A small maker of outdoor machines wants a four-wheel-drive mowing robot, driven by radio, to sell from a catalogue to orchards, vineyards, trial farms and agricultural schools. These users mow rough grass between rows and under low wires, on slopes where nobody should walk behind a mower. They have no service engineer. A farm workshop with ordinary hand tools must be able to reach the battery, fuses, cutting gear and drives. Users also want to carry instruments on the robot and bring their cables inside. It works outdoors in dew, dust and spray, and over stones and ruts.

The robot charges from the maker's existing 48 V, 10 A charger, which has a four-pin GX20 plug.

| Need | Target or limit |
|---|---|
| Yearly volume | 100 |
| Works cost | up to €6,000 each; dedicated tooling up to €5,000 in all |
| Length × width × height | up to 1,200 × 1,050 × 470 mm |
| Mass, ready to mow | up to 125 kg |
| Load on the roof | 20 kg |
| Cutting width | at least 530 mm |
| Cutting height, set from the transmitter | from 45 mm or lower to 90 mm or higher |
| Speed | at least 4 km/h |
| Slope | drives on 20°, and holds there with power off |
| Turning circle over the whole machine | up to 1.6 m |
| Uneven ground | all four wheels keep driving with one on a 50 mm hump |
| Supply and run time | 48 V; 1 h of mowing at a mean 1,400 W |
| Sealing | IP44 |
| Emergency stop | stops all drives without software; cutting gear at rest within 3 s |

**Design reasoning**

## What the ground asks of each wheel

I size the drives at the brief's limits: 125 + 20 = 145 kg, or 356 N per wheel. The tyre's radius is 130 mm.

- 20° slope: 145 × 9.81 × sin 20° × 0.13 / 4 = 16 N m per wheel. Rolling in grass at a coefficient of 0.1 adds 4 N m.
- Turning on the spot: a wheel can ask no more than its grip. At a friction coefficient of 1 on even ground, 356 × 0.13 = 46 N m, for seconds.
- Bump: three times the static load, 1,070 N.

So each wheel needs 20 N m lasting and 46 N m briefly.

## Choices that shape the machine

| Choice | Rejected | Why it loses |
|---|---|---|
| Left and right wheels at different speeds | Front wheels steered 30° | On this 732 mm wheelbase the radius is 732 / tan 30° = 1,268 mm, a circle above 2.5 m |
| Four sprung arms | Wheels fixed to the frame | A 50 mm hump twists the wheel plane by 12.5 mm per wheel, which the tyres alone would have to absorb |
| Geared wheel motors | Direct motors inside the rims | The rim is 97 mm inside. An 85 × 13 mm motor gives 1.4 N m, not 20 |
| Two blades | One blade | It needs both motors' torque, so a 46 mm stack. With its 10 mm seat and 5.5 mm winding it overruns the 60 mm housing that the wheel motors use |
| Frame under a lift-off body | Load-bearing shell | A large hatch and an open underside weaken a shell, and it couldn't come off for service |

Skid steering scuffs turf. I accept that for a 1.38 m turning circle, measured over the rear fenders.

## Arms that keep four wheels driving

Each arm is a welded box, pivoted 224 mm nearer the robot's middle than its axle, along its length, and 112 mm above it. It swings 7° each way, which moves the wheel 55 mm. The shock acts 167 mm from the pivot. Its 11.6 N/mm spring is compressed 21 mm at ride height and pushes with 244 N. On the hump the lightly loaded wheels drop 12.5 mm, the shock extends 9.3 mm, and 136 N remains.

The 25 mm stainless pivot pin is a cantilever. A 356 N side force at the tyre, with levers of 242 and 224 mm, gives 117 N m; the wheel load, less the shock's push, adds 25 N m. That is at most 93 MPa at the collar, or 125 on the bump, under 304's yield of about 200; fatigue at its sharp corner is to be worked out.

## Nineteen to one behind the wheel

A 14:57 spur pair and an 18/24/66 planetary stage give 57/14 × (1 + 66/18) = 19:1. The 1.4 N m motor then yields 24 N m at 90% efficiency, with 55 N m peak. At 100 rpm the robot does 4.9 km/h. A spring-applied 1.2 N m brake on the rotor holds 23 N m at the wheel against the slope's 16.

The planet carrier is also the output shaft, in two 6204 bearings 18 mm apart. Side force and wheel load together put about 3.5 kN on the outer bearing, 5.5 on the bump, under its static rating of roughly 6.5 kN. At the hub's keyseat, counted as a 16.5 mm round, the shaft sees about 125 MPa in bending, 160 on the bump; its fatigue is open too.

## Two blades without an uncut strip

Two cuts of 310 mm side by side must not touch, so they would leave a strip of grass. I stagger the spindles 140 mm along and 286 mm across. The tips pass more than 8 mm apart, yet the cuts overlap by 24 mm and cover 596 mm. An oval skirt with round ends keeps 15 mm off the tips and clears the tyres.

The blade motors use the wheel motors' housing with a 23 mm stack: 2.4 N m at 3,000 rpm. They sit in wells, low enough for the body, and a fan draws air down their fins. A disc spring clamps each blade so that it slips on a stone, at an estimated 15 N m. The deck's top is 3 mm thick to keep its drumming above the blades' 50 turns a second; this is to be tested.

## A deck that can only hang

Cranks and upper links, 126 mm long, keep the deck level. With the deck at an estimated 26 kg, the actuator needs 26 × 9.81 × 126 / 85 = 380 N; it gives 1,500 N and locks itself. Its base pin runs in slots, so it can't press the deck down, and the ground can push the deck up to rubber buffers.

## Materials and processes

The tooling limit rules out press tools and die castings. One extrusion die serves all six motor housings.

| Pieces | Material | Process |
|---|---|---|
| Body, nose, tail, fenders, lid, panel, trays, straps | steel DC01, 1.5 mm | laser-cut and, except the panel, folded; flat facets only |
| Deck top and skirts; hood and ramp | DC01, 3 mm; 2 mm | laser-cut; skirts rolled, hood and ramp folded; welded |
| Fans, body shims | DC01, zinc plated | laser-cut; vanes folded |
| Frame sides, arm plates, links, cranks, brackets, well floors | S235 | laser-cut flat |
| Cross tubes, wells; rock tube | S235; S355 | sawn |
| Pivot pins, shock studs; sleeves, rock pins | stainless 304; 303 | turned |
| Wheel and blade hubs, spindles, pivot caps | C45 | turned |
| Motor housings | 6063-T6 | extruded, sawn, bored |
| Gear cases; shields, caps, rotor hubs, flanges, bearing housings | 6061-T6 | milled; turned |
| Rotor and sun shafts, planets, planet pins | 16MnCr5 | turned, toothed ones hobbed; case-hardened, ground |
| Spur wheels, carriers, ring gears | 42CrMo4 | turned; teeth hobbed or broached |
| Blades | wear steel 450 HB | laser-cut, bent, ground |
| Charge socket's cap | nylon PA6 | turned |

Tyres with rims, shocks, frameless motors, brakes, actuator, bearings, lamps, battery and drivers are bought.

## Current, cables and stopping

The 48 V, 30 Ah pack sits in the front bay and the electronics in the rear. All drives draw 63 A at their rating and 118 A at peak, behind a 125 A fuse. Each motor's 9 mm lead has slack for its travel and ends in a keyed plug outside the bays.

The stop button cuts the lift's supply and the coils of contactor, wheel brakes and blade relays. Without current, each blade relay puts its motor on resistors, which take up the blade's 210 J.

The robot could sense the charger's plug only if that bridged its two spare pins. Otherwise blades could start beside whoever plugs it in. So the socket has a screw cap with a 58 mm flange, which holds a plunger switch shut in the return of the contactor's and blade relays' coils. No plug goes in until the cap is off, and then these coils have no current. The plunger lies 24 mm from the socket's middle, out of reach of the plug's ring. Dirt could jam it, so the isolator is turned off first as well; the pack charges without it.

## Assembly and service

Weld and coat the frame, arms and deck. Build the drives on the bench. Hang the lift and deck, then the arms. Plug in the motors, fit electronics and control panel, and lower the body over the frame. Wheels, battery and lid come last.

Six screws open the lid over the battery and main fuse. Six more free the control panel in front of fuses and plugs. Ten free the body, once its lamps are unplugged. A wheel comes off whole by its centre screw. Then three screws and a plug free its arm and drive; one screw from below frees each blade. All take hexagon keys.

## Against the brief

| Target | Verdict |
|---|---|
| Volume, cost | Not costed. Folded sheet, one die and shared motor housings serve it; to be priced against €6,000 and €5,000 |
| Size | Met: 1,070 × 950 × 424 mm |
| Mass | 102 kg specified, but I estimate nearer 115, too near 125 for a guess; to be summed and weighed |
| Roof load | To be tested. The 1.5 mm roof has no rib, so the load should be spread towards the sides; its sag is to be worked out, and a rib added if it needs one |
| Cutting width | Met: 596 mm |
| Cutting height | Met at 102 kg: 40 to 100 mm, or about 32 to 92 mm under the roof load. At 115 kg each shock carries 13 × 9.81 / 4 × 224 / 167 = 43 N more, so its collar is screwed 43 / 11.6 = 4 mm further onto the spring; the tyres' sag, not counted, can take 92 below 90 and needs some more |
| Speed | Met: 4.9 km/h |
| Slope | Met on torque and brake; grip on wet grass, at least tan 20° = 0.36, to be tested, with coarser tyres if it slips |
| Turning circle | Met: 1.38 m |
| Hump | Met: every spring stays loaded |
| Run time | 1,440 Wh / 1,400 W = 1.03 h, with almost no reserve, so an aged pack misses the hour and a larger one is needed; to be tested. At full rating, 3,000 W, it lasts half an hour |
| IP44 | To be tested. Actuator, isolator, stop button, charge socket and aerial are specified without a sealing grade, and need one |
| Emergency stop | Needs no software; the blades' estimated 2 s is to be tested |
| Charger | The GX20 socket fits; the charger's end voltage and pin order must suit the pack, and are to be asked for. Taking off its cap opens the coils' return, so the wheel and blade motors stay off whatever the plug bridges. The lift and the wheel brakes keep their supply until the isolator is off. The brakes share one switched pair, and released by mistake they could let it roll, so the brakes' return must pass the plunger switch too |
| Instrument cables | Met: two blind grommets in the sides lead under the roof. The robot's own leads fill the other ports in the bays' walls, so a third blind grommet, in the electronics bay's front wall, leads on inside. Two more lead only under the rear fenders. Eight 6 mm side holes take the instruments' brackets |

The main weakness is at walls: the cut ends 177 mm inside the fenders, so an edge strip stays uncut.

design.py (build123d, millimetres) builds the pieces and their assembly, and ends with product, the parts list, where each made piece names the folder of its shop programs. Its other words: bodies: what moves as one, the first standing still; joins: how the copies of a body hold; joints: a tree, each at 0 in the pose drawn; stops: copies that meet at the end of a range; loops: pins that close a linkage; couples: gears, screws, belts and cables; rolls: how it runs on the floor; springs: their two ends; cables: drawn only; order: each copy with the way it comes from, and how far; show: about six seconds of the product at work; along: threaded on before the wire is fixed; carries: the load of its use; yearly: how many are made in a year; spec: the ratings, loads, sizes and flows of such a product; drives: what moves each axis; tools: tool points with their payload. Part 1 of 4:

FILE: design.py
"""Four-wheel-drive mowing robot. x points to the rear, y to its right side, z up; the origin is on the floor between the wheels."""
import math

from build123d import *


# Stance
AXLE_X, AXLE_Z, WHEEL_Y = 366, 130, 423
PIVOT_X, PIVOT_Z = 142, 242
BUMP, DROOP = 7, 7  # swing of an arm: 55 mm at the wheel
CORNERS = [(-1, -1), (-1, 1), (1, -1), (1, 1)]  # (end, side): front left, front right, rear left, rear right
SIDES = (-1, 1)

# Fits
PLAY = 0.05  # a running or slip fit, taken off the shaft
TIGHT = 0.03  # a press fit, added to the shaft
K5, N7, H7 = 0.008, 0.015, 0.01  # bearing seats: added to the shaft, taken off a fixed ring's bore, added to a floating ring's
SEAM = 0.1  # gap at a weld
LOOSE = 0.2  # a cut hole round a piece that is welded in
LEAD = 0.5  # lead-in chamfer
EDGE_BREAK = 0.3  # on every cut edge of sheet and plate: small pieces are tumbled, large or thin blanks brushed; drawn square
CLEAR = {3: 3.4, 4: 4.5, 5: 5.5, 6: 6.6, 8: 9}
BOLT_BORE, SUNK_HEAD = 8.4, {4: 9.2, 6: 13.5}  # close on an M8; countersinks for ISO 10642
PIN_THREAD, STUD_THREAD, LINK_THREAD, END_THREAD = 16, 21, 16, 19  # depths of tapped holes

# Body
SKIN, BEND_R = 1.5, 1.5
BODY_Y, ROOF_Z, SILL_Z = 320, 403, 233
NOSE_X, NOSE_Y, NOSE_CREASE_X, NOSE_SLOPE, NOSE_SWEEP = -509, 204, -424, 21, 15
CHIN_Z, CHEEK_Z, CHEEK_X = 244, 207, -432
TAIL_CREASE_X, TAIL_SLOPE, TAIL_SWEEP = 365, 4, 17.5
RECESS_X, RECESS_Y, TAIL_X, TAIL_Y = 471, 160, 562, 280
FRONT_WING_Y, FRONT_WING_Z, FRONT_WING_ROOT_X, FRONT_WING_TIP_X = 424, 371, -213, -274
REAR_WING_Y, REAR_WING_Z, REAR_WING_ROOT_X, REAR_WING_TIP_X = 475, 380, 125, 282
WING_ROOT_DEPTH, WING_TIP_DEPTH = 57, 23
BODY_SCREW_X, BODY_SCREW_Z = (-249, -93, 106, 266, 430), 244
BODY_SCREW_D, BODY_SCREW_L, BODY_SCREW_HEAD = 4, 8, (8, 0.9, 2, 2)  # head: across, height, key, key's depth; the arms swing close over these heads
SPARE_HOLES, SPARE_D = [(x, z) for x in (-70, 74) for z in (329, 378)], 6  # for accessories
SIDE_PORT, WING_PORT, WING_HOLE_PITCH, WING_HOLE_D = (-27, 333), (492, 405), 48, 18
PORT_D, GROMMET_D, GROMMET_BORE, GROMMET_LIP = 27, 34, 19, 2.5
PIVOT_NOTCH, STUD_NOTCH, STUD_NOTCH_R, LIFT_NOTCH = 44, 26, 12, 22
BODY_GAP, SHIM_W, SHIM_H = 1.5, 16, 19  # the body drops over the frame with this gap a side; shims fill it at the screws
LAMP_Y, LAMP_Z, LAMP_L, LAMP_W, LAMP_T, LAMP_PITCH = 297, 278, 116, 32, 6, 102
LENS_L, LENS_W, LENS_H, LAMP_HOLE = 90, 23, 9, 8

# Lid
LID_X, LID_L, LID_W, LID_Z, LID_SLOPE, LID_DROP = -213, 366, 584, 417, 11.5, 11
LID_SCREWS = [(LID_X + x, y) for x in (-173, 173) for y in (-281, 0, 281)]
HATCH_L, HATCH_W = 200, 520  # over the battery
GASKET_T, GASKET_W = 4, 7  # the lid's cut edge sinks 1.5 into it
POST_D, POST_SPIGOT, POST_THREAD = 16, 10, 14.5
LID_WASHER, LID_WASHER_BORE, LID_WASHER_LIP = (8.25, 11, 1), 6.7, 0.15  # a bonded seal: its steel ring, and the rubber lip that stands proud of it

# Frame
FRAME_T, FRAME_Z0, FRAME_Z1, FRAME_CREST_Z, FRAME_X0, FRAME_X1 = 5, 223, 292, 311, -430, 470
FRAME_Y = BODY_Y - SKIN - BODY_GAP - FRAME_T  # inner face of a side
WINDOW_AT, WINDOW_SIZE = (-52, 269), (70, 24)
TRAY_X0, TRAY_END, TRAY_Z = 165, {-1: -410, 1: 464}, 226  # the bays' inner walls, their end walls and their floors
BAY_SEAL_GAP, BAY_SEAL_GRIP, BAY_SEAL_T, BAY_SEAL_SQUEEZE = 6, 8, 6.5, 1
SIDE_SEAL, SIDE_SEAL_SQUEEZE = (8, 6), 1.6  # stuck inside the body, it lands on the frame's top edge
FLOOR_Z = TRAY_Z + SKIN
CROSS_D, CROSS_WALL, PLUG_WELD_D, PLUG_WELD_Y, VENT_D = 30, 2.5, 8, 295, 3
PIN_D, PIN_SPIGOT, PIN_COLLAR = 25, 40, 36
TOW_EYE, TOW_HOLE, TOW_R, TOW_T, TOW_FOOT, TOW_HEEL = (482, 205), 24, 21, 4, 120, 15
FLOOR_SOCKET, LAMP_SOCKET = (388, 90), (250, 255)  # x, y in the floors; y, z in the front wall
MOTOR_PLUG, LAMP_PLUG, LAMP_ELBOW, SOCKET_TAIL = (20, 22, 28, 50), (16, 12, 20, 40), 28, 14  # plugs: thread in the wall, coupling thread, ring, length
BULKHEAD_PORT_Z, OUTER_PORT, INNER_PORT, BLADE_PORT = 350, 275, 232, 60
UPPER, LOWER = BULKHEAD_PORT_Z + 4.7, BULKHEAD_PORT_Z - 4.3  # two cables in one grommet

# Arms and shocks
ARM_Y0, ARM_Y1, INNER_T, OUTER_T = 323, 368, 3, 6
ARM_GAP = ARM_Y1 - OUTER_T - ARM_Y0 - INNER_T
SHOCK_Y = ARM_Y0 + INNER_T + ARM_GAP / 2
BEAM_ANGLE, BEAM_DEPTH, BEAM_L, STRIP_T = -13.5, 40, 130, 3
BOSS_D, BOSS_SPIGOT, BOSS_PROUD, ARM_EYE_R, ARM_END_R = 40, 33, 2.5, 21, 53  # the boss stands proud, so its welds lie clear of the bushes
BUSH_D, BUSH_L, BUSH_FLANGE, BUSH_T = 28, 16.5, 35, 1.5
CAP_D, CAP_T, CAP_PITCH = 34, 6, 13
BOSS_Y, BOSS_L, ARM_FLOAT = ARM_Y0 - BOSS_PROUD, ARM_Y1 - ARM_Y0 + 2 * BOSS_PROUD, 0.25  # float at each end
PIN_END_Y = BOSS_Y + BOSS_L + BUSH_T + ARM_FLOAT
STUD_X, STUD_Z, STUD_D, STUD_SPIGOT = 325, 270, 22, 16
SHOCK_L, SHOCK_LEAN, EYE_BORE, EYE_D, EYE_W = 125, 17, 12, 22, 20
SPRING_D, SPRING_WIRE, SPRING_TOP, SPRING_FOOT, SPRING_TURNS = 33, 4, 38, 108, 9  # 91 free, 70 at ride height with 240 N, 90 at full droop
DAMPER_D, DAMPER_L, DAMPER_ROD, PISTON_D, PISTON_T = 21, 72, 8, 16, 6

# Motors: z runs toward the shaft's end, from the housing's front face
MOTOR_D, MOTOR_L, FIN_ROOT_D, FINS = 112, 60, 103, 60
TIE_R, TIE_ANGLES = 47.5, (60, 120, 240, 300)
STATOR_D, STATOR_BORE, STATOR_SEAT, STATOR_STEP, STATOR_SLOTS = 85, 63, 10, 83, 18
WHEEL_STACK, BLADE_STACK, WINDING_H, AIR_GAP, MAGNET_BORE, MAGNET_OVER, POLES = 13, 23, 5.5, 0.6, 51, 2, 20
SPIGOT_H, O_CORD, O_CHAMFER = 3, 1.5, 2.1
SHIELD_D, SHIELD_T, SHIELD_CUP, SHIELD_DEPTH, SHIELD_WEB = 106, 5, 78, 16, 8
WAVE_GAP, WAVE_BORE, WAVE_D, WAVE_T = 1, 20.5, 25.4, 0.25  # the rear bearing floats against a wave washer
MOTOR_CAP_D, MOTOR_CAP_H, MOTOR_CAP_END, MOTOR_CAP_FLANGE, MOTOR_CAP_BOSS, MOTOR_CAP_BOSS_H = 87, 20, 5, 4, 36, 2
LEAD_R, LEAD_D, GLAND_D, GLAND_H = 33, 9, 16, 23
BRAKE_D, BRAKE_L, BRAKE_PCD, BRAKE_BORE, BRAKE_FLANGE, BRAKE_HUB, BRAKE_DISC, BRAKE_GAP = 56, 32, 48, 8, 3, 10, 4.6, 0.2
RELEASE_ROD_Y, RELEASE_YOKE, RELEASE_GAP = 18, (10, 44, 2.5), 0.5
B688, B6000, B6001, B6204 = (8, 16, 5), (10, 26, 8), (12, 28, 8), (20, 47, 14)  # bore, outside, width; all are sealed on both sides (2RS)

# Wheel gearing
MODULE, BACKLASH, PRESSURE = 1, 0.08, 20
PINION, SPUR, SHIFT, SUN, PLANET, RING = 14, 57, 0.3, 18, 24, 66  # 19 to 1
MOTOR_OFFSET = MODULE * (PINION + SPUR) / 2
PLANET_R, PLANET_ANGLES, PLANET_W, PLANET_BORE, PLANET_PIN, PLANET_PIN_END = MODULE * (SUN + PLANET) / 2, (0, 120, 240), 10, 10, 8, 7
CASE_Y, CASE_FLOOR, CASE_H, CASE_R, CASE_POCKET, PINION_POCKET = 326, 8, 18, 49, 63, 21
CASE_BOLT_R, CASE_BOLT_ANGLES, DOWEL_ANGLES, DOWEL_D, DOWEL_SLIP, DOWEL_L, DOWEL_IN = 43.5, (45, 135, 225, 315), (90, 270), 5, 5.02, 22, 6
GEAR_SCREW_R, GEAR_SCREW_ANGLES = 42, (155, 335)  # they keep the gearbox shut off the arm
RING_Y, RING_W = CASE_Y + CASE_H, 12
SUN_Y, SUN_SEAT, SPUR_HUB_W, SPUR_W, SUN_W = CASE_Y + CASE_FLOOR, 12, 10, 8, 11
PINION_Z, PINION_W = 6.5, 11
NOSE_Y0 = RING_Y + RING_W  # the bearing housing's and the carrier's inner faces
HOUSING_FLANGE, HOUSING_PILOT, HOUSING_D, HOUSING_L = 6, 68, 55, 53
CARRIER_D, CARRIER_T, OUTPUT_SEAT, SPACER_W, CIRCLIP_W, SEAL_D, SEAL_W = 56, 8, 10.5, 4, 1.75, 30, 7
HUB_Y = NOSE_Y0 + OUTPUT_SEAT + 2 * B6204[2] + SPACER_W
KEY_2, KEY_4, KEY_6 = (2, 8, 1.2), (4, 8, 2.5), (6, 20, 3.5)  # DIN 6885: width, length, depth in the shaft
ROTOR_KEY_Z, BRAKE_KEY_Z = -16, 8 - MOTOR_L

# Wheels: tyre 3.00-4 on a two-part 4 inch rim. Rim and hub stay bolted together; a wheel comes off by its centre screw
TYRE_R, TYRE_W, CROWN_R, TREAD, TREAD_BLOCKS, TREAD_STEP, GROOVE = 130, 86, 95, 3.5, 32, 7.5, 5
SIPE_R, SIPE_SIZE = 112, (12, 2.5, 1.5)  # notches round the shoulders
BEAD_D, RIM_W, RIM_D, RIM_T = 100, 55, 124, 1.5
WHEEL_PCD, WHEEL_TURN, VALVE_ANGLE = 70, 24, -45
HUB_FLANGE_D, HUB_FLANGE_T, HUB_SPIGOT, WASHER_D, WASHER_T = 90, 5, 44, 32, 5
HUB_L = WHEEL_Y + 3 - HUB_Y

# Deck
DECK_R, DECK_Y, DECK_Z, DECK_H = 243, 158, 178, 102
DECK_T, SKIRT_T, HOOD_T, RAMP_T = 3, 3, 2, 2  # the top carries the blade motors, and must not drum at their speed
OUTLET_W, OUTLET_H, HOOD_L, HOOD_W, HOOD_Z = 210, 50, 62, 224, 160  # the clippings leave at the rear
RAMP_L, RAMP_W, RAMP_H, RAMP_ANGLE = 95, 300, 96, 15  # it guards the skirt's flat front, and lifts the deck over humps
SPINDLE_X, SPINDLE_Y, SPINDLE_Z = 70, 143, 125  # the cuts overlap by 24, and stay 15 off the skirt
WELL_D, WELL_WALL, WELL_FLOOR, WELL_PCD, WELL_RIM = 127, 2, 3, 72, 12
WELL_VENTS, WELL_VENT_R, WELL_VENT_W, WELL_VENT_ANGLE = 6, 56.5, 9, 33
SPINDLE_FLANGE_D, SPINDLE_FLANGE_T, SPINDLE_PILOT, SPINDLE_SEAT, SPINDLE_NOSE, SPINDLE_CAP_T, WELL_THREAD = 104, 10, 55, 13, 23, 9, 10.5
BLADE_L, BLADE_W, BLADE_T, BLADE_EDGE, BLADE_BEVEL, BLADE_LAND = 305, 54, 3, 100, 30, 0.4  # it cuts a circle of 310
SAIL_X, SAIL_ANGLE, SAIL_R, SAIL_RELIEF = 75, 30, 9, 5
BLADE_HUB_FLANGE, BLADE_HUB_T, BLADE_HUB_L = 60, 10.5, 23.5
DISC_SPRING, DISC_FITTED = (20.4, 40, 1.5), 1.9  # DIN 2093 B40, 2.65 high when free: 2400 N on the blade, which slips at about 15 N m
FAN_R, VANES, VANE_R, VANE_L, VANE_H = 76, 5, 46, 26, 21

# Deck lift
ROCK_X, ROCK_Z = 53, 237
ROCK_D, ROCK_WALL, ROCK_BORE, ROCK_SEAT, ROCK_PIN, ROCK_PIN_T = 28, 3, 23, 19, 20, 4
UPPER_X, UPPER_Z, LINK_L, LINK_T, LINK_Y, LINK_ANGLE = 15, 295, 126, 6, 255, 10
DECK_UP, DECK_DOWN, DECK_FLOAT = 16, 44, 19  # cutting height 40 to 100; the ground can push the deck up to its buffers
LEVER_L, LEVER_ANGLE, FORK_T, FORK_Y, FLOAT_SLOT = 90, 79, 4, 25.5, 50
SHOULDER_D, SHOULDER_L, SHOULDER_THREAD, LINK_STUD_D, LINK_BUSH = 8, 10, 11, 20, (8, 10, 15, 7.5, 1)  # bush: bore, outside, flange, length, flange's thickness
BRACKET_T, BRACKET_TABS, TAB_L = 8, (-100, -45), 20
BRACKET_L, BRACKET_RIB, BRACKET_BLEND = 448, 14, 10  # its foot is a rib that stands on the skirt at both ends
BUFFER_Y, BUFFER_D, BUFFER_STUD = 60, 25, 12
ACTUATOR_BASE, ACTUATOR_IN, ACTUATOR_PIN, ACTUATOR_EYE, CLEVIS_D, CLEVIS_L, CLEVIS_SPACER = (-121, 324), 155, 6.4, 20, 6, 60, (6.2, 12, 13)

# Battery and electronics
BATTERY_X, BATTERY_SIZE, STRAP_X, STRAP_W, STRAP_SINK, STRAP_FOOT = -270, (190, 400, 145), (-50, 50), 30, 2, 28
HANDLE_Y, HANDLE_SIZE = 90, (120, 34, 8)  # length, height, bar
PAD_X, PAD_SIZE, PAD_FITTED = (-80, 80), (20, 380, 4), 2.8  # the straps squeeze the pads by 30%
STRAP_SCREW_Y = BATTERY_SIZE[1] / 2 + 16
FUSE_AT, FUSE_PITCH = (-290, -250), 96  # under the hatch
PLATE_X, PLATE_SIZE, PLATE_POST, PLATE_PORT = 304, (260, 590, 4), 8, 34
PLATE_Z = TRAY_Z + PLATE_POST + PLATE_SIZE[2]
PLATE_SCREWS = [(PLATE_X + x, y) for x in (-120, 120) for y in (-285, 168, 285, -168)]
DRIVER_AT, DRIVER_SIZE, DRIVER_HOLES = [(298, 105), (298, 0), (298, -105)], (130, 90, 36), [(x, y) for x in (-58, 58) for y in (-35, 35)]
BLOCK_AT, BLOCK_SIZE, BLOCK_HOLES = (400, 0), (48, 130, 26), [(0, -58), (0, 58)]  # behind the control panel
RELAY_AT, RELAY_SIZE, RELAY_HOLES = [(205, side * BLADE_PORT) for side in SIDES], (48, 90, 40), [(0, -39), (0, 39)]
CONTACTOR_AT, CONTACTOR_H, CONTACTOR_HOLES = (325, -225), 58, [(0, -33), (0, 33)]
CONVERTER_AT, CONVERTER_SIZE, CONVERTER_HOLES = (228, -225), (74, 96, 32), [(0, -42), (0, 42)]
RECEIVER_AT, RECEIVER_SIZE, RECEIVER_HOLES = (400, 150), (28, 70, 15), [(0, -30), (0, 30)]
FOOT_T, PLUG_H = 4, 14
BOARD_AT, BOARD_SIZE, BOARD_POST, BOARD_HOLES = (295, 228), (110, 80, 1.6), 12, [(x, y) for x in (-50, 0, 50) for y in (-35, 35)]
BOARD_Z = PLATE_Z - PLATE_SIZE[2] + BOARD_POST
BOARD_PLUGS = {"supply": (-36, -32), "lift": (-14, -32), "drivers": (16, -32), "stop": (36, -32),
               "radio": (-36, 32), "left lamp": (-14, 32), "right lamp": (16, 32), "coil": (36, 32), "charge": (46, -2)}
PANEL_Z, PANEL_SIZE, PANEL_OPENING, PANEL_GASKET, PANEL_PLAY = 311, (280, 134), (240, 98), 2.8, 3  # the panel squeezes its gasket by 30%
PANEL_X, PANEL_SCREWS = TRAY_END[1] + PANEL_GASKET + SKIN, [(y, z) for y in (-130, 0, 130) for z in (-58, 58)]
STOP_AT, ISOLATOR_AT, SOCKET_AT, AERIAL_AT, ISOLATOR_PITCH = (0, 22), (-75, 22), (60, 22), (105, -26), 36  # on the panel
STOP_HOLE, ISOLATOR_HOLE, SOCKET_HOLE, AERIAL_HOLE = 22.3, 22.3, 20.2, 6.6
CHARGE_SWITCH_AT, CHARGE_SWITCH_D, CHARGE_SWITCH_DEPTH, SOCKET_CAP_D, SOCKET_CAP_Z = (60, -2), 12, 18, 58, 5  # the flange of the socket's cap presses the switch
CLINCH = {3: (4.2, 6.3, 1.5), 4: (5.4, 7.9, 2), 5: (6.4, 8.7, 2)}  # shank, body, height
STANDOFF, M8_WASHER = {3: 4.2, 5: 7.1}, (8.4, 16, 1.6)

LOW, HIGH = (Align.CENTER, Align.CENTER, Align.MIN), (Align.CENTER, Align.CENTER, Align.MAX)


def polar(r, angle, at=(0, 0)):
    return at[0] + r * math.cos(math.radians(angle)), at[1] + r * math.sin(math.radians(angle))


def tan(angle):
    return math.tan(math.radians(angle))


def roof_z(x):
    return ROOF_Z - max(NOSE_CREASE_X - x, 0) * tan(NOSE_SLOPE) - max(x - TAIL_CREASE_X, 0) * tan(TAIL_SLOPE)


def nose_x(y):
    return NOSE_X + (abs(y) - NOSE_Y) * tan(NOSE_SWEEP)


def tail_x(y):
    return TAIL_X - (abs(y) - TAIL_Y) * tan(TAIL_SWEEP)


# Places that follow from the sizes
FRONT_ROOT_Z, REAR_ROOT_Z = roof_z(nose_x(BODY_Y)), roof_z(tail_x(BODY_Y))
ARM_AXLE = (AXLE_X - PIVOT_X, AXLE_Z - PIVOT_Z)  # from the pivot
ARM_STUD = (STUD_X - PIVOT_X, STUD_Z - PIVOT_Z)
ARM_EYE = polar(SHOCK_L, 270 - SHOCK_LEAN, ARM_STUD)
CRANK_PIN, LINK_PIN = (polar(LINK_L, 180 + LINK_ANGLE, at) for at in ((ROCK_X, ROCK_Z), (UPPER_X, UPPER_Z)))
ROCK_L = 2 * (FRAME_Y - ROCK_PIN_T - BUSH_T - 0.5)
LINK_FLOAT = (SHOULDER_L - LINK_BUSH[3]) / 2  # each way at each pivot: it takes up the weldments' spans
BRACKET_Y = LINK_Y - LINK_T / 2 - LINK_BUSH[4] - LINK_FLOAT  # the deck brackets' outer faces
BUFFER_H = PIVOT_Z - CROSS_D / 2 - DECK_Z - DECK_FLOAT
RAMP_RISE = RAMP_L * tan(RAMP_ANGLE)


def shock_stroke(swing):
    """How far the shock grows when its arm swings up by this angle."""
    return math.dist(ARM_STUD, polar(math.hypot(*ARM_EYE), math.degrees(math.atan2(ARM_EYE[1], ARM_EYE[0])) + swing)) - SHOCK_L


def lift_angle(rise):
    """How far the rock tube turns when the deck rises by this much."""
    return LINK_ANGLE - math.degrees(math.asin(math.sin(math.radians(LINK_ANGLE)) - rise / LINK_L))


def lever_pin(rise):
    return polar(LEVER_L, LEVER_ANGLE - lift_angle(rise), (ROCK_X, ROCK_Z))


def actuator_length(rise):
    return math.dist(ACTUATOR_BASE, lever_pin(rise))


def float_travel():
    """How far the actuator is drawn back in its slots when the deck is pushed from its lowest cut up to the buffers."""
    x, z = lever_pin(DECK_FLOAT)
    return x - ACTUATOR_BASE[0] - math.sqrt(actuator_length(-DECK_DOWN) ** 2 - (z - ACTUATOR_BASE[1]) ** 2)


# Sketch and feature helpers
def section(*corners):
    """Half section of a round piece through (radius, z) or (radius, z, chamfer)."""
    points = []
    for before, here, after in zip(corners[-1:] + corners[:-1], corners, corners[1:] + corners[:1]):
        at = Vector(here[:2])
        points += [at + (Vector(to[:2]) - at).normalized() * here[2] for to in (before, after)] if len(here) > 2 else [at]
    with BuildSketch(Plane.XZ) as sketch:
        with BuildLine():
            Polyline(*points, close=True)
        make_face()
    return sketch.sketch


def sleeve(bore, outside, length, chamfer=LEAD):
    return section((bore / 2, 0, chamfer), (outside / 2, 0, chamfer), (outside / 2, length, chamfer), (bore / 2, length, chamfer))


def outline(*rounds):
    """A plate's outline: tangents round the circles (x, y, radius), anticlockwise. 0 is a sharp corner, a negative radius a hollow one."""
    runs = []
    for (x0, y0, r0), (x1, y1, r1) in zip(rounds, rounds[1:] + rounds[:1]):
        way = math.degrees(math.atan2(y1 - y0, x1 - x0) + math.asin((r0 - r1) / math.hypot(x1 - x0, y1 - y0)))
        runs.append((polar(r0, way - 90, (x0, y0)), polar(r1, way - 90, (x1, y1)), polar(1, way), r1))
    with BuildSketch() as sketch:
        with BuildLine():
            for (start, end, way, r), following in zip(runs, runs[1:] + runs[:1]):
                Line(start, end)
                if r:
                    TangentArc(end, following[0], tangent=way)
        make_face()
    return sketch.sketch


def flank(teeth, shift, backlash, root, tip):
    """Three points (radius, half angle) on an involute flank, from its foot to its tip."""
    base, pressure = MODULE * teeth / 2 * math.cos(math.radians(PRESSURE)), math.radians(PRESSURE)
    involute = lambda a: math.tan(a) - a
    half = (math.pi / 2 + 2 * shift * math.tan(pressure) - backlash / MODULE) / teeth + involute(pressure)
    foot = max(root, base)
    return [(r, math.degrees(half - involute(math.acos(base / r)))) for r in (foot, (foot + tip) / 2, tip)]


def gear(teeth, shift=0, inner=False):
    """Outline of a spur gear with a tooth on +x; inner: the opening of a ring gear, whose tips are cut back to clear the planets."""
    pitch = MODULE * (teeth / 2 + shift)
    root, tip = (pitch - 0.8 * MODULE, pitch + 1.25 * MODULE) if inner else (pitch - 1.25 * MODULE, pitch + MODULE)
    side = flank(teeth, shift, -BACKLASH if inner else BACKLASH, root, tip)
    step, edges = 360 / teeth, []
    for k in range(teeth):
        middle = step * (k + inner / 2)
        up, down = ([polar(r, middle + way * a) for r, a in side] for way in (-1, 1))
        floor = [polar(root, middle - side[0][1]), polar(root, middle + side[0][1]), polar(root, middle + step - side[0][1])]
        edges += [Edge.make_three_point_arc(*up), Edge.make_three_point_arc(up[2], polar(tip, middle), down[2]), Edge.make_three_point_arc(*down[::-1]),
                  Edge.make_three_point_arc(floor[1], polar(root, middle + step / 2), floor[2])]
        if side[0][0] > root:
            edges += [Edge.make_line(floor[0], up[0]), Edge.make_line(down[0], floor[1])]
    return Face(Wire(edges))


def keyseat(key, shaft, z):
    """The key's outline on the floor of its seat, on the +x side of a shaft."""
    with BuildSketch(Plane.YZ.offset(shaft / 2 - key[2])) as sketch:
        with Locations((0, z)):
            SlotOverall(key[1], key[0], rotation=90)
    return sketch.sketch


def keyway_top(key, shaft):
    return shaft / 2 + key[0] - key[2] + 0.3


def keyway(key, shaft):
    with BuildSketch() as sketch:
        Rectangle(keyway_top(key, shaft), key[0], align=(Align.MIN, Align.CENTER))
    return sketch.sketch


def trimmed(points, origin, way):
    """What is left of a facet on the side of a plane that way points to."""
    kept = []
    for a, b in zip(points, points[1:] + points[:1]):
        da, db = (a - origin).dot(way), (b - origin).dot(way)
        kept += [a] * (da > -1e-6) + ([a + (b - a) * (da / (da - db))] if min(da, db) < -1e-6 and max(da, db) > 1e-6 else [])
    return kept


def folded(facets, outward, t=SKIN, r=BEND_R, butts=()):
    """Sheet folded to facets, given by the sharp corners of their outer faces; the first one faces outward.
    A facet bends from the first earlier one that shares an edge with it; other shared edges are mitred seams, which are welded shut and drawn open; simplified
    butts: (facet number, point, way) cuts that facet back until it clears a neighbouring panel."""
    facets = [[Vector(p) for p in facet] for facet in facets]
    edges = lambda f: list(zip(f, f[1:] + f[:1]))
    normal = lambda f: sum((a.cross(b) for a, b in edges(f)), Vector()).normalized()
    if normal(facets[0]).dot(Vector(outward)) < 0:
        facets[0].reverse()
    shared = []
    for j in range(1, len(facets)):
        meets = [(i, a, b, a == c) for i in range(j) for a, b in edges(facets[i]) for c, d in edges(facets[j]) if (a, b) in ((c, d), (d, c))]
        if meets[0][3]:
            facets[j].reverse()
        shared += [(i, j, a, (b - a).normalized(), k == 0) for k, (i, a, b, _) in enumerate(meets)]
    normals, bends = [normal(f) for f in facets], []
    for i, j, at, along, bent in shared:
        angle, convex = normals[i].get_angle(normals[j]), normals[i].cross(normals[j]).dot(along) > 0
        back = (r + t * convex) * tan(angle / 2) if bent else t * tan(angle / 2) + 2 * SEAM
        into = [normals[i].cross(along), along.cross(normals[j])]
        for k, way in zip((i, j), into):
            facets[k] = trimmed(facets[k], at + way * back, way)
        bends += [(i, j, [at + way * back for way in into], into, along, angle, convex)] * bent
    for k, at, way in butts:
        way = Vector(way).normalized()
        facets[k] = trimmed(facets[k], Vector(at) + way * (SEAM + max(t * normals[k].dot(way), 0)), way)
    with BuildPart() as sheet:
        for facet, n in zip(facets, normals):
            extrude(Face(Wire.make_polygon(facet)), amount=t, dir=-n)
        for i, j, lines, into, along, angle, convex in bends:
            spans = [[(p - line).dot(along) for p in facets[k] if abs((p - line).dot(way)) < 1e-5] for k, line, way in zip((i, j), lines, into)]
            a, b = (lines[0] + along * s for s in (max(map(min, spans)), min(map(max, spans))))
            n = normals[i]
            axis = Axis(a - n * (r + t), along) if convex else Axis(a + n * r, -along)
            revolve(Face(Wire.make_polygon([a, b, b - n * t, a - n * t])), axis, angle)
    return sheet.part


# Body
def nose_back(side):
    """The inner face of the nose's corner facet: a point, and the way into the body."""
    way = Vector(1, -side * tan(NOSE_SWEEP), 0).normalized()
    return Vector(NOSE_X, side * NOSE_Y, 0) + way * SKIN, way


def tail_back(side):
    way = Vector(-1, -side * tan(TAIL_SWEEP), 0).normalized()
    return Vector(TAIL_X, side * TAIL_Y, 0) + way * SKIN, way


def lamp_plane(side):
    return Plane((nose_x(LAMP_Y), side * LAMP_Y, LAMP_Z), x_dir=(0, 0, 1), z_dir=-nose_back(side)[1])


def wing_port_plane(side):
    fall = (REAR_ROOT_Z - REAR_WING_Z) / (REAR_WING_Y - BODY_Y)
    return Plane((WING_PORT[0], side * WING_PORT[1], REAR_ROOT_Z - fall * (WING_PORT[1] - BODY_Y)), x_dir=(1, 0, 0), z_dir=(0, side * fall, 1))


def make_body():
    on_roof = lambda *plan: [(x, y, roof_z(x)) for x, y in plan]
    both = lambda *half: on_roof(*half, *[(x, -y) for x, y in half[::-1]])
    front, rear = nose_x(BODY_Y), tail_x(BODY_Y)
    roof = both((NOSE_CREASE_X, BODY_Y), (TAIL_CREASE_X, BODY_Y))
    bonnet = both((NOSE_CREASE_X, BODY_Y), (front, BODY_Y), (NOSE_X, NOSE_Y))
    boot = both((TAIL_CREASE_X, BODY_Y), (rear, BODY_Y), (TAIL_X, TAIL_Y), (RECESS_X, RECESS_Y))
    side = [(x, roof_z(x)) for x in (front, NOSE_CREASE_X, TAIL_CREASE_X, rear)] + [(rear, SILL_Z), (CHEEK_X, SILL_Z), (front, CHEEK_Z)]
    butts = [(1, (NOSE_X + SKIN, 0, 0), (1, 0, 0))]
    for k, s in enumerate(SIDES, 3):
        butts += [(1, *nose_back(s)), (k, *nose_back(s)), (k, *tail_back(s)), *[(flap, (0, s * (BODY_Y - SKIN), 0), (0, -s, 0)) for flap in (1, 2)]]
    notches = [(end * x, z, w) for end in SIDES for x, z, w in ((PIVOT_X, PIVOT_Z, PIVOT_NOTCH), (STUD_X, STUD_Z, STUD_NOTCH))] + [(ROCK_X, ROCK_Z + 3, LIFT_NOTCH)]
    with BuildPart() as body:
        add(folded([roof, bonnet, boot, *[[(x, s * BODY_Y, z) for x, z in side] for s in SIDES]], (0, 0, 1), butts=butts))
        with Locations(*[(TAIL_CREASE_X, s * BODY_Y, ROOF_Z) for s in SIDES]):  # reliefs where two bends meet
            Box(SKIN, 2 * (BEND_R + SKIN), 2 * (BEND_R + SKIN), mode=Mode.SUBTRACT)
        with BuildSketch(Plane.XY.offset(ROOF_Z)):
            with Locations((BATTERY_X, 0)):
                RectangleRounded(HATCH_L, HATCH_W, 20)
            with Locations(*LID_SCREWS):
                Circle((POST_SPIGOT + LOOSE) / 2)
        extrude(amount=-SKIN, mode=Mode.SUBTRACT)
        with BuildSketch(Plane.XZ):
            for x, z, w in notches:  # open below, so that the body drops over the frame
                with Locations((x, z - 50)):
                    SlotCenterToCenter(100, w, rotation=90)
            with Locations(*[(x, BODY_SCREW_Z) for x in BODY_SCREW_X]):
                Circle(CLEAR[4] / 2)
            with Locations(*SPARE_HOLES):
                Circle(SPARE_D / 2)
            with Locations(SIDE_PORT):
                Circle(PORT_D / 2)
        extrude(amount=BODY_Y, both=True, mode=Mode.SUBTRACT)
        sill = body.edges().filter_by(Axis.Y).filter_by_position(Axis.Z, SILL_Z - SEAM, SILL_Z + SEAM)
        fillet([edge for edge in sill if abs(abs(edge.center().X) - STUD_X) < STUD_NOTCH], STUD_NOTCH_R)
    return body.part


def make_body_shim():  # pushed up from below, round its screw
    with BuildPart() as shim:
        with BuildSketch():
            with Locations((0, SILL_Z - BODY_SCREW_Z)):
                RectangleRounded(SHIM_W, SHIM_H, 2, align=(Align.CENTER, Align.MIN))
            with Locations((0, SHIM_H / 2)):
                SlotCenterToCenter(SHIM_H, CLEAR[4], rotation=90, mode=Mode.SUBTRACT)
        extrude(amount=BODY_GAP / 2, both=True)
    return shim.part


def make_nose():
    top = roof_z(NOSE_X)
    face = [(NOSE_X, y, z) for y, z in ((-NOSE_Y, top), (NOSE_Y, top), (NOSE_Y, CHIN_Z), (-NOSE_Y, CHIN_Z))]
    corner = [(NOSE_Y, top), (BODY_Y, FRONT_ROOT_Z), (FRONT_WING_Y, FRONT_WING_Z), (FRONT_WING_Y, FRONT_WING_Z - WING_TIP_DEPTH),
              (BODY_Y, FRONT_ROOT_Z - WING_ROOT_DEPTH), (BODY_Y, CHEEK_Z), (NOSE_Y, CHIN_Z)]
    with BuildPart() as nose:
        add(folded([face, *[[(nose_x(y), s * y, z) for y, z in corner] for s in SIDES]], (-1, 0, 0)))
        with BuildSketch(*map(lamp_plane, SIDES)):
            Circle(LAMP_HOLE / 2)
            with GridLocations(LAMP_PITCH, 0, 2, 1):
                Circle(CLINCH[3][0] / 2)
        extrude(amount=-SKIN, mode=Mode.SUBTRACT)
    return nose.part


def make_tail():
    under = SKIN + SEAM
    wall = lambda a, b: [(*a, roof_z(a[0]) - under), (*b, roof_z(b[0]) - under), (*b, SILL_Z), (*a, SILL_Z)]
    tip = REAR_WING_Y - under
    corner = [(TAIL_Y, roof_z(TAIL_X) - under), (BODY_Y, REAR_ROOT_Z - under), (tip - BEND_R, REAR_WING_Z - under), (tip, REAR_WING_Z - under - BEND_R),
              (tip, REAR_WING_Z - WING_TIP_DEPTH), (BODY_Y, REAR_ROOT_Z - WING_ROOT_DEPTH), (BODY_Y, SILL_Z), (TAIL_Y, SILL_Z)]
    facets = [wall((RECESS_X, -RECESS_Y), (RECESS_X, RECESS_Y))]
    for s in SIDES:
        facets += [wall((RECESS_X, s * RECESS_Y), (TAIL_X, s * TAIL_Y)), [(tail_x(y), s * y, z) for y, z in corner]]
    with BuildPart() as tail:
        add(folded(facets, (1, 0, 0)))
        with BuildSketch(Plane.YZ.offset(RECESS_X)):  # open below, so that the body lifts off the control panel
            with Locations((0, PANEL_Z + PANEL_SIZE[1] / 2 + PANEL_PLAY)):
                RectangleRounded(PANEL_SIZE[0] + 2 * PANEL_PLAY, ROOF_Z - SILL_Z, 8, align=(Align.CENTER, Align.MAX))
        extrude(amount=-SKIN, mode=Mode.SUBTRACT)
    return tail.part


def wing(side, root_z, root_xs, tip_y, tip_z, tip_xs, butts=()):
    """A fender: top, outer skirt, and the flange that faces the robot's middle. xs: at that flange, then at the robot's end."""
    root, tip = [Vector(x, side * BODY_Y, root_z) for x in root_xs], [Vector(x, side * tip_y, tip_z) for x in tip_xs]
    down = Vector(0, 0, -1)
    skirt = [tip[0], tip[1], tip[1] + down * WING_TIP_DEPTH, tip[0] + down * WING_TIP_DEPTH]
    flange = [root[0], tip[0], tip[0] + down * WING_TIP_DEPTH, root[0] + down * WING_ROOT_DEPTH]
    return folded([root + tip[::-1], skirt, flange], (0, 0, 1), butts=[*[(k, root[0], (0, side, 0)) for k in (0, 2)], *butts])


def make_front_fender_left():
    with BuildPart() as fender:
        add(wing(-1, FRONT_ROOT_Z, (FRONT_WING_ROOT_X, nose_x(BODY_Y)), FRONT_WING_Y, FRONT_WING_Z, (FRONT_WING_TIP_X, nose_x(FRONT_WING_Y)),
                 [(k, *nose_back(-1)) for k in (0, 1)]))
    return fender.part


def make_front_fender_right():
    with BuildPart() as fender:
        add(mirror(make_front_fender_left(), Plane.XZ, mode=Mode.PRIVATE))
    return fender.part


def make_rear_fender_left():
    with BuildPart() as fender:
        add(wing(-1, REAR_ROOT_Z, (REAR_WING_ROOT_X, tail_x(BODY_Y)), REAR_WING_Y, REAR_WING_Z, (REAR_WING_TIP_X, tail_x(REAR_WING_Y))))
        with Locations(wing_port_plane(-1)):
            Cylinder(PORT_D / 2, 4 * SKIN, mode=Mode.SUBTRACT)
            with Locations((0, -WING_HOLE_PITCH)):  # a spare hole
                Cylinder(WING_HOLE_D / 2, 4 * SKIN, mode=Mode.SUBTRACT)
    return fender.part


def make_rear_fender_right():
    with BuildPart() as fender:
        add(mirror(make_rear_fender_left(), Plane.XZ, mode=Mode.PRIVATE))
    return fender.part


def make_lid():
    ring = lambda out, drop: [(a * (LID_L / 2 + out), b * (LID_W / 2 + out), -drop) for a, b in ((-1, -1), (1, -1), (1, 1), (-1, 1))]
    top, foot = ring(0, 0), ring(LID_SLOPE, LID_DROP)
    with BuildPart() as lid:
        add(folded([top, *[[top[k - 1], top[k], foot[k], foot[k - 1]] for k in range(4)]], (0, 0, 1)))
        with Locations(*[(x - LID_X, y) for x, y in LID_SCREWS]):
            Hole(CLEAR[6] / 2)
    return lid.part


def make_lid_gasket():
    length, width = LID_L + 2 * (LID_SLOPE - 1), LID_W + 2 * (LID_SLOPE - 1)
    with BuildPart() as gasket:
        with BuildSketch():
            RectangleRounded(length, width, 2)
            RectangleRounded(length - 2 * GASKET_W, width - 2 * GASKET_W, 2, mode=Mode.SUBTRACT)
        extrude(amount=GASKET_T)
    return gasket.part


def make_lid_post():
    top, foot = LID_Z - SKIN - ROOF_Z, -5.5
    with BuildPart() as post:
        revolve(section((0, foot), (POST_SPIGOT / 2, foot, LEAD), (POST_SPIGOT / 2, 0), (POST_D / 2, 0), (POST_D / 2, top, LEAD), (0, top)), Axis.Z)
        with Locations((0, 0, top)):
            Hole(6 / 2, POST_THREAD)  # M6, blind, so that no water follows the screw
    return post.part


def make_grommet(*leads):
    """leads: (place, diameter) of each hole in its membrane."""
    with BuildPart() as grommet:
        Cylinder(GROMMET_D / 2, GROMMET_LIP, align=LOW)
        with Locations((0, 0, -SKIN)):
            Cylinder(PORT_D / 2 + 1.5, GROMMET_LIP, align=HIGH)
        fillet(grommet.edges().group_by(Axis.Z)[-1] + grommet.edges().group_by(Axis.Z)[0], 0.8 * GROMMET_LIP)
        Cylinder(PORT_D / 2, SKIN, align=HIGH)
        Hole(GROMMET_BORE / 2)
        with Locations((0, 0, -SKIN)):
            Cylinder(GROMMET_BORE / 2, 0.8, align=HIGH)
        for x, d in leads:
            with Locations((x, 0)):
                Hole(d / 2)
        if not leads:
            with Locations((0, 0, -SKIN)):  # the score where it is slit for a lead
                Box(GROMMET_BORE - 2, 0.8, 0.4, align=HIGH, mode=Mode.SUBTRACT)
    return grommet.part


def make_lamp_bezel():
    with BuildPart() as bezel:
        with BuildSketch():
            RectangleRounded(LAMP_L, LAMP_W, 12)
        extrude(amount=LAMP_T)
        fillet(bezel.edges().group_by(Axis.Z)[-1], 1.5)
        with GridLocations(LAMP_PITCH, 0, 2, 1):
            Hole(CLEAR[3] / 2)
    return bezel.part


def make_lamp_lens():
    with BuildPart() as lens:
        with BuildSketch():
            SlotOverall(LENS_L, LENS_W)
        extrude(amount=LENS_H)
        fillet(lens.edges().group_by(Axis.Z)[-1], 5)
        with BuildSketch():
            SlotOverall(LENS_L - 5, LENS_W - 5)
        extrude(amount=LENS_H - 3, mode=Mode.SUBTRACT)
        with Locations((0, 0, LENS_H)):
            with GridLocations(10, 0, 7, 1):  # flutes between the diodes
                Box(1.2, LENS_W, 2, mode=Mode.SUBTRACT)
    return lens.part


def make_lamp_diodes():
    with BuildPart() as diodes:
        with BuildSketch():
            SlotOverall(LENS_L - 6, LENS_W - 6)
        extrude(amount=1.5)
        with GridLocations(10, 8, 6, 2):
            Cone(3.5, 2, 5, align=LOW)
    return diodes.part


# Frame
def make_frame_side():
    crest = [(UPPER_X + 60, FRAME_Z1, 0), (UPPER_X, FRAME_CREST_Z - 16, 16), (UPPER_X - 60, FRAME_Z1, 0)]
    with BuildPart() as side:
        with BuildSketch():
            add(outline((FRAME_X0 + 6, FRAME_Z0 + 6, 6), (FRAME_X1 - 6, FRAME_Z0 + 6, 6), (FRAME_X1 - 6, FRAME_Z1 - 6, 6), *crest, (FRAME_X0 + 6, FRAME_Z1 - 6, 6)))
            with Locations(WINDOW_AT):
                SlotOverall(*WINDOW_SIZE, mode=Mode.SUBTRACT)
        extrude(amount=FRAME_T / 2, both=True)
        with Locations(*[(end * PIVOT_X, PIVOT_Z) for end in SIDES]):
            Hole((PIN_D + LOOSE) / 2)
        with Locations(*[(end * STUD_X, STUD_Z) for end in SIDES], (UPPER_X, UPPER_Z)):
            Hole((STUD_SPIGOT + LOOSE) / 2)
        with Locations((ROCK_X, ROCK_Z)):
            Hole(CLEAR[8] / 2)
        with Locations(LINK_PIN):
            Hole(14 / 2)  # lets a driver reach the upper link's screw
        with Locations(*[(x, BODY_SCREW_Z) for x in BODY_SCREW_X]):
            Hole(4 / 2)  # M4
    return side.part


# Cable ports in the bays' walls, as x, y, z. A plug passes the bare hole, and the split grommet is laid round its lead;
# thin leads are sleeved up to their hole's size, and neither splits nor sleeves are drawn
TWIN_PORTS = [(x, y, BULKHEAD_PORT_Z) for x in (-TRAY_X0, TRAY_X0) for y in (-OUTER_PORT, -INNER_PORT, INNER_PORT)] + [(TRAY_X0, OUTER_PORT, BULKHEAD_PORT_Z)]
LEAD_PORTS = [(-TRAY_X0, OUTER_PORT, UPPER)]
SPARE_PORTS = [(TRAY_X0, 150, BULKHEAD_PORT_Z)]  # for the leads of instruments
WHEEL_PORTS = [(end * FLOOR_SOCKET[0], side * FLOOR_SOCKET[1], TRAY_Z) for end, side in CORNERS]
BLADE_PORTS = [(TRAY_X0, side * BLADE_PORT, BULKHEAD_PORT_Z) for side in SIDES]
LAMP_PORTS = [(TRAY_END[-1], side * LAMP_SOCKET[0], LAMP_SOCKET[1]) for side in SIDES]


def wall_top(x):
    return roof_z(x) - SKIN - BAY_SEAL_GAP


def tray(end, holes):
    """A bay's floor and its two walls. holes: (diameter, places) in the floor."""
    half, walls = FRAME_Y - SEAM, (end * TRAY_X0, TRAY_END[end])
    across = lambda a, b: [(a[0], -half, a[1]), (a[0], half, a[1]), (b[0], half, b[1]), (b[0], -half, b[1])]
    with BuildPart() as part:
        add(folded([across(*[(x, TRAY_Z) for x in walls]), *[across((x, TRAY_Z), (x, wall_top(x))) for x in walls]], (0, 0, -1)))
        with BuildSketch(Plane.XY.offset(TRAY_Z)):
            for d, places in [(MOTOR_PLUG[0] + LOOSE, [(x, y) for x, y, _ in WHEEL_PORTS if x * end > 0]), *holes]:
                with Locations(*places):
                    Circle(d / 2)
        extrude(amount=SKIN, mode=Mode.SUBTRACT)
        for d, ports in ((PORT_D, TWIN_PORTS + LEAD_PORTS + SPARE_PORTS), (MOTOR_PLUG[0] + LOOSE, BLADE_PORTS), (LAMP_PLUG[0] + LOOSE, LAMP_PORTS)):
            for port in ports:
                if port[0] in walls:
                    with Locations(port):
                        Cylinder(d / 2, 4 * SKIN, rotation=(0, 90, 0), mode=Mode.SUBTRACT)
    return part.part


def make_bay_seal(x):
    """Edge seal round the part of a wall that stands above the frame; the body squeezes it."""
    half, height, on_frame = FRAME_Y - SEAM, wall_top(x) - FRAME_Z1, (Align.CENTER, Align.MIN)
    with BuildPart() as seal:
        with BuildSketch() as strip:
            Rectangle(2 * (BODY_Y - SKIN + BAY_SEAL_SQUEEZE), height + BAY_SEAL_GAP + BAY_SEAL_SQUEEZE, align=on_frame)
            fillet(strip.vertices().group_by(Axis.Y)[-1], BEND_R + SKIN)
            Rectangle(2 * (half - BAY_SEAL_GRIP), height - BAY_SEAL_GRIP, align=on_frame, mode=Mode.SUBTRACT)
        extrude(amount=BAY_SEAL_T / 2, both=True)
        Box(2 * half, height, SKIN, align=(*on_frame, Align.CENTER), mode=Mode.SUBTRACT)
    return seal.part


def make_side_seal(end):
    with BuildPart() as seal:
        Box(abs(TRAY_END[end]) - TRAY_X0 - SKIN - BAY_SEAL_T, *SIDE_SEAL, align=LOW)
    return seal.part


STRAP_SCREWS = [(BATTERY_X + x, s * STRAP_SCREW_Y) for x in STRAP_X for s in SIDES]
FUSE_SCREWS = [(FUSE_AT[0] + s * FUSE_PITCH / 2, FUSE_AT[1]) for s in SIDES]


def make_battery_tray():
    with BuildPart() as part:
        add(tray(-1, [(CLINCH[5][0], STRAP_SCREWS + FUSE_SCREWS)]))
    return part.part


def make_electronics_tray():
    with BuildPart() as part:
        add(tray(1, [(STANDOFF[5], PLATE_SCREWS)]))
        with BuildSketch(Plane.YZ.offset(TRAY_END[1])):  # the way to fuses and plugs
            with Locations((0, PANEL_Z)):
                RectangleRounded(*PANEL_OPENING, 8)
                with Locations(*PANEL_SCREWS):
                    Circle(CLINCH[4][0] / 2)
        extrude(amount=-SKIN, mode=Mode.SUBTRACT)
    return part.part


def panel_blank():
    with BuildSketch() as blank:
        RectangleRounded(*PANEL_SIZE, 6)
        with Locations(*PANEL_SCREWS):
            Circle(CLEAR[4] / 2, mode=Mode.SUBTRACT)
    return blank.sketch


def make_control_panel():
    with BuildPart() as panel:
        extrude(panel_blank(), amount=-SKIN)
        for at, d in ((STOP_AT, STOP_HOLE), (ISOLATOR_AT, ISOLATOR_HOLE), (SOCKET_AT, SOCKET_HOLE), (AERIAL_AT, AERIAL_HOLE), (CHARGE_SWITCH_AT, CHARGE_SWITCH_D + LOOSE)):
            with Locations(at):
                Hole(d / 2)
    return panel.part


def make_panel_gasket():
    with BuildPart() as gasket:
        with BuildSketch():
            add(panel_blank())
            RectangleRounded(*PANEL_OPENING, 8, mode=Mode.SUBTRACT)
        extrude(amount=GASKET_T)
    return gasket.part


def make_tow_lug():
    x, z = TRAY_END[1] + SEAM, TRAY_Z - SEAM
    with BuildPart() as lug:
        extrude(outline((x - TOW_FOOT, z, 0), (x - TOW_FOOT, z - 6, 0), (*TOW_EYE, TOW_R), (x + 8, z + TOW_HEEL, 0), (x, z + TOW_HEEL, 0), (x, z, 0)), amount=TOW_T / 2, both=True)
        with Locations(TOW_EYE):
            Hole(TOW_HOLE / 2)
    return lug.part


def make_cross_tube():
    with BuildPart() as tube:
        with BuildSketch():
            Circle(CROSS_D / 2)
            Circle(CROSS_D / 2 - CROSS_WALL, mode=Mode.SUBTRACT)
        extrude(amount=FRAME_Y - SEAM, both=True)
        for z, d in ((-PLUG_WELD_Y, PLUG_WELD_D), (PLUG_WELD_Y, PLUG_WELD_D), (0, VENT_D)):  # plug welds for the pivot pins, and a vent
            with Locations((0, 0, z)):
                Cylinder(d / 2, CROSS_D, rotation=(90, 0, 0), align=HIGH, mode=Mode.SUBTRACT)
    return tube.part

def make_pivot_pin():
    collar, end = BOSS_Y - BUSH_T - ARM_FLOAT - FRAME_Y - FRAME_T, PIN_END_Y - FRAME_Y - FRAME_T
    spigot, journal = (PIN_D - LOOSE) / 2, (PIN_D - PLAY) / 2
    with BuildPart() as pin:
        revolve(section((0, -PIN_SPIGOT), (spigot, -PIN_SPIGOT, 1), (spigot, 0), (PIN_COLLAR / 2, 0), (PIN_COLLAR / 2, collar, LEAD), (journal, collar), (journal, end, 1), (0, end)), Axis.Z)
        with Locations((0, 0, end)):
            with GridLocations(CAP_PITCH, 0, 2, 1):
                Hole(6 / 2, PIN_THREAD)  # M6
    return pin.part


def make_shock_stud():
    foot, shoulder = -FRAME_T - 4, SHOCK_Y - EYE_W / 2 - SEAM - FRAME_Y - FRAME_T
    end, journal = shoulder + EYE_W + 2 * SEAM, (EYE_BORE - PLAY) / 2
    with BuildPart() as stud:
        revolve(section((0, foot), (STUD_SPIGOT / 2, foot, LEAD), (STUD_SPIGOT / 2, 0), (STUD_D / 2, 0), (STUD_D / 2, shoulder, 2), (journal, shoulder), (journal, end, LEAD), (0, end)), Axis.Z)
        with Locations((0, 0, end)):
            Hole(8 / 2, STUD_THREAD)  # M8
    return stud.part


LINK_STUD_L = FRAME_Y - BRACKET_Y - SHOULDER_L


def make_link_stud():
    with BuildPart() as stud:
        revolve(section((0, 1 - FRAME_T), (STUD_SPIGOT / 2, 1 - FRAME_T, LEAD), (STUD_SPIGOT / 2, 0), (LINK_STUD_D / 2, 0), (LINK_STUD_D / 2, LINK_STUD_L, LEAD), (0, LINK_STUD_L)), Axis.Z)
        with Locations((0, 0, LINK_STUD_L)):
            Hole(6 / 2, LINK_THREAD)  # M6
    return stud.part


def make_actuator_lug():  # the deck's weight holds the actuator's pin at the front of the slot, and the deck is free to rise
    x, z = ACTUATOR_BASE[0] + PIVOT_X, ACTUATOR_BASE[1] - PIVOT_Z
    with BuildPart() as lug:
        with BuildSketch():
            add(outline((0, 0, 21), (x + FLOAT_SLOT, z, 11), (x, z, 11)))
            with Locations((x + FLOAT_SLOT / 2, z)):
                SlotCenterToCenter(FLOAT_SLOT, ACTUATOR_PIN, mode=Mode.SUBTRACT)
        extrude(amount=FORK_T / 2, both=True)
        Hole((CROSS_D + LOOSE) / 2)
    return lug.part


# Suspension
def on_beam(along, across):
    return polar(across, BEAM_ANGLE + 90, polar(along, BEAM_ANGLE))


ARM_KNEE = (*on_beam(BEAM_L - 10, BEAM_DEPTH / 2 - 19), 20)
ARM_CROOK = (*on_beam(BEAM_L - 22, -BEAM_DEPTH / 2 - 21), -20)
ARM_GUARD = (*on_beam(54, -ARM_EYE_R - 8), -8), (110, -124, 4), (126, -140, -10)  # the outer plate shields the shock's foot
ARM_HOLLOW = (194, 21, -60)  # room for the shock's collar at full bump


def make_arm_outer_plate():
    with BuildPart() as plate:
        extrude(outline((0, 0, ARM_EYE_R), *ARM_GUARD, (*ARM_AXLE, ARM_END_R), ARM_HOLLOW, ARM_KNEE), amount=OUTER_T / 2, both=True)
        Hole((BOSS_SPIGOT + LOOSE) / 2)
        with Locations(ARM_EYE):
            Hole(BOLT_BORE / 2)
        with Locations(ARM_AXLE):
            Hole((HOUSING_PILOT + 2 * LOOSE) / 2)
            with Locations(*[polar(CASE_BOLT_R, a) for a in CASE_BOLT_ANGLES]):
                Hole(CLEAR[6] / 2)
    return plate.part


def make_arm_inner_plate():
    with BuildPart() as plate:
        extrude(outline((0, 0, ARM_EYE_R), ARM_CROOK, (*ARM_EYE, 15), ARM_KNEE), amount=INNER_T / 2, both=True)
        Hole((BOSS_SPIGOT + LOOSE) / 2)
        with Locations(ARM_EYE):
            Hole(BOLT_BORE / 2)
    return plate.part


STRIP_START = math.sqrt((BOSS_D / 2) ** 2 - (BEAM_DEPTH / 2 - STRIP_T) ** 2) + SEAM
STRIP_L = BEAM_L - 12


def make_arm_strip():
    with BuildPart() as strip:
        Box(STRIP_L, ARM_GAP - 2 * SEAM, STRIP_T)
    return strip.part


def make_arm_boss():
    a, b = BOSS_PROUD + INNER_T, BOSS_PROUD + INNER_T + ARM_GAP
    with BuildPart() as boss:
        revolve(section((BUSH_D / 2, 0, LEAD), (BOSS_SPIGOT / 2, 0, LEAD), (BOSS_SPIGOT / 2, a), (BOSS_D / 2, a), (BOSS_D / 2, b), (BOSS_SPIGOT / 2, b),
                        (BOSS_SPIGOT / 2, BOSS_L, LEAD), (BUSH_D / 2, BOSS_L, LEAD)), Axis.Z)
    return boss.part


def make_bush(bore, outside, flange, length=BUSH_L, t=BUSH_T):
    with BuildPart() as bush:
        revolve(section((bore / 2, t - length), (outside / 2, t - length, LEAD), (outside / 2, 0), (flange / 2, 0), (flange / 2, t), (bore / 2, t)), Axis.Z)
    return bush.part


def make_pivot_cap():
    with BuildPart() as cap:
        revolve(section((0, 0), (CAP_D / 2, 0, LEAD), (CAP_D / 2, CAP_T, LEAD), (0, CAP_T)), Axis.Z)
        with GridLocations(CAP_PITCH, 0, 2, 1):
            Hole(CLEAR[6] / 2)
    return cap.part


def make_shock_sleeve():
    hat, journal = (ARM_GAP - EYE_W) / 2 - SEAM, (EYE_BORE - PLAY) / 2
    with BuildPart() as part:
        revolve(section((BOLT_BORE / 2, 0), (16 / 2, 0, LEAD), (16 / 2, hat, LEAD), (journal, hat), (journal, ARM_GAP / 2, LEAD), (BOLT_BORE / 2, ARM_GAP / 2)), Axis.Z)
    return part.part


def make_shock_body():
    guide = DAMPER_L - 6
    with BuildPart() as body:
        revolve(section((0, 7), (10, 7), (10, 13), (15, 13, 3), (15, SPRING_TOP - 6), (18, SPRING_TOP - 6, 1), (18, SPRING_TOP), (DAMPER_D / 2, SPRING_TOP), (DAMPER_D / 2, DAMPER_L),
                        (DAMPER_ROD / 2 + PLAY, DAMPER_L), (DAMPER_ROD / 2 + PLAY, guide), (PISTON_D / 2 + PLAY, guide), (PISTON_D / 2 + PLAY, 18), (0, 18)), Axis.Z)
        with Locations((0, 0, SPRING_TOP - 3)):
            with PolarLocations(18, 8):  # spanner notches of the preload collar
                Box(4, 3.5, 6, mode=Mode.SUBTRACT)
        Cylinder(EYE_D / 2, EYE_W, rotation=(90, 0, 0))
        Cylinder(EYE_BORE / 2, EYE_W, rotation=(90, 0, 0), mode=Mode.SUBTRACT)
    return body.part


def make_shock_rod():  # the piston ends the droop, the buffer on the rod the bump
    piston, buffer, rod = DAMPER_L - 6 - shock_stroke(-DROOP), DAMPER_L - shock_stroke(BUMP), DAMPER_ROD / 2
    with BuildPart() as part:
        revolve(section((0, piston - PISTON_T), (PISTON_D / 2, piston - PISTON_T), (PISTON_D / 2, piston), (rod, piston), (rod, buffer), (10, buffer, 2), (10, SPRING_FOOT),
                        (SPRING_D / 2, SPRING_FOOT), (SPRING_D / 2, SPRING_FOOT + 4, 1), (7, SPRING_FOOT + 4), (7, SHOCK_L - 7), (0, SHOCK_L - 7)), Axis.Z)
        with Locations((0, 0, SHOCK_L)):
            Cylinder(EYE_D / 2, EYE_W, rotation=(90, 0, 0))
            Cylinder(EYE_BORE / 2, EYE_W, rotation=(90, 0, 0), mode=Mode.SUBTRACT)
    return part.part


def make_shock_spring():
    height = SPRING_FOOT - SPRING_TOP - SPRING_WIRE
    with BuildPart() as spring:
        with BuildLine():
            coil = Helix(height / SPRING_TURNS, height, (SPRING_D - SPRING_WIRE) / 2, center=(0, 0, SPRING_WIRE / 2))
        with BuildSketch(Plane(coil @ 0, z_dir=coil % 0)):
            Circle(SPRING_WIRE / 2)
        sweep(is_frenet=True)
    return spring.part


# Wheels
def tyre_section(depth):
    """The tyre's outside, down to this depth under the tread's top."""
    hub, wall = (TYRE_R - CROWN_R, 0), TYRE_W / 2
    shoulder = polar(CROWN_R, 3 * TREAD_STEP + 1.5, hub)
    with BuildSketch(Plane.XZ) as sketch:
        with BuildLine():
            RadiusArc((TYRE_R, 0), shoulder, -CROWN_R)
            Polyline(shoulder, (104, wall - 0.5), (102, wall), (98, wall), (97, wall - 1.2))  # shoulder and kerb rib
            ThreePointArc((97, wall - 1.2), (78, wall - 3.5), (RIM_D / 2 + 0.5, RIM_W / 2 + 4))
            Polyline((RIM_D / 2 + 0.5, RIM_W / 2 + 4), (BEAD_D / 2 + 5, RIM_W / 2), (BEAD_D / 2, RIM_W / 2 - 5), (BEAD_D / 2, 0))
            mirror(about=Plane.XZ)
        make_face()
        if depth:
            with Locations(hub):
                Circle(CROWN_R - depth, mode=Mode.INTERSECT)
    return sketch.sketch


TUBE_R, TUBE_SIZE = 88, (66, 72)  # middle and section of the air chamber


def make_tyre():
    hub, pitch = (TYRE_R - CROWN_R, 0), 360 / TREAD_BLOCKS
    with BuildPart() as blocks:
        for row in range(-3, 4):  # staggered rows of diamonds
            r, z = polar(CROWN_R, row * TREAD_STEP, hub)
            long, wide = (math.radians(pitch) * r - GROOVE) / 2 + 1.5, math.radians(TREAD_STEP) * CROWN_R - GROOVE / 2 + 1
            face = Plane((r, 0, z), x_dir=(0, 1, 0), z_dir=(r - hub[0], 0, z)).offset(1)
            with BuildSketch(*[Rot(0, 0, pitch * k) * face.location for k in ([0.5] if row % 2 else [0, 1])]):
                Polygon((long, 0), (0, wide), (-long, 0), (0, -wide), align=None)
            extrude(amount=-2 * TREAD)
        revolve(tyre_section(0), Axis.Z, pitch, mode=Mode.INTERSECT)
    with BuildPart() as sector:
        revolve(tyre_section(TREAD), Axis.Z, pitch)
        with BuildSketch(Plane.XZ):
            with Locations((TUBE_R, 0)):
                Ellipse(TUBE_SIZE[0] / 2, TUBE_SIZE[1] / 2)
            with Locations((BEAD_D / 2, 0)):
                Rectangle(30, 29)  # open between the beads
        revolve(axis=Axis.Z, revolution_arc=pitch, mode=Mode.SUBTRACT)
        add(blocks.part)
        for side in SIDES:
            with PolarLocations(SIPE_R, 2, pitch / 4, pitch):
                with Locations(Location((0, 0, side * (TYRE_W / 2 - 2.2)), (0, side * 12, 0))):
                    Box(*SIPE_SIZE[:2], 2 * SIPE_SIZE[2], mode=Mode.SUBTRACT)
    skin = sector.faces() - sector.faces().filter_by(GeomType.PLANE).sort_by(SortBy.AREA)[-2:]
    with BuildPart() as tyre:
        add(Solid(Shell([face.rotate(Axis.Z, pitch * k) for k in range(TREAD_BLOCKS) for face in skin])), clean=False)
    return tyre.part
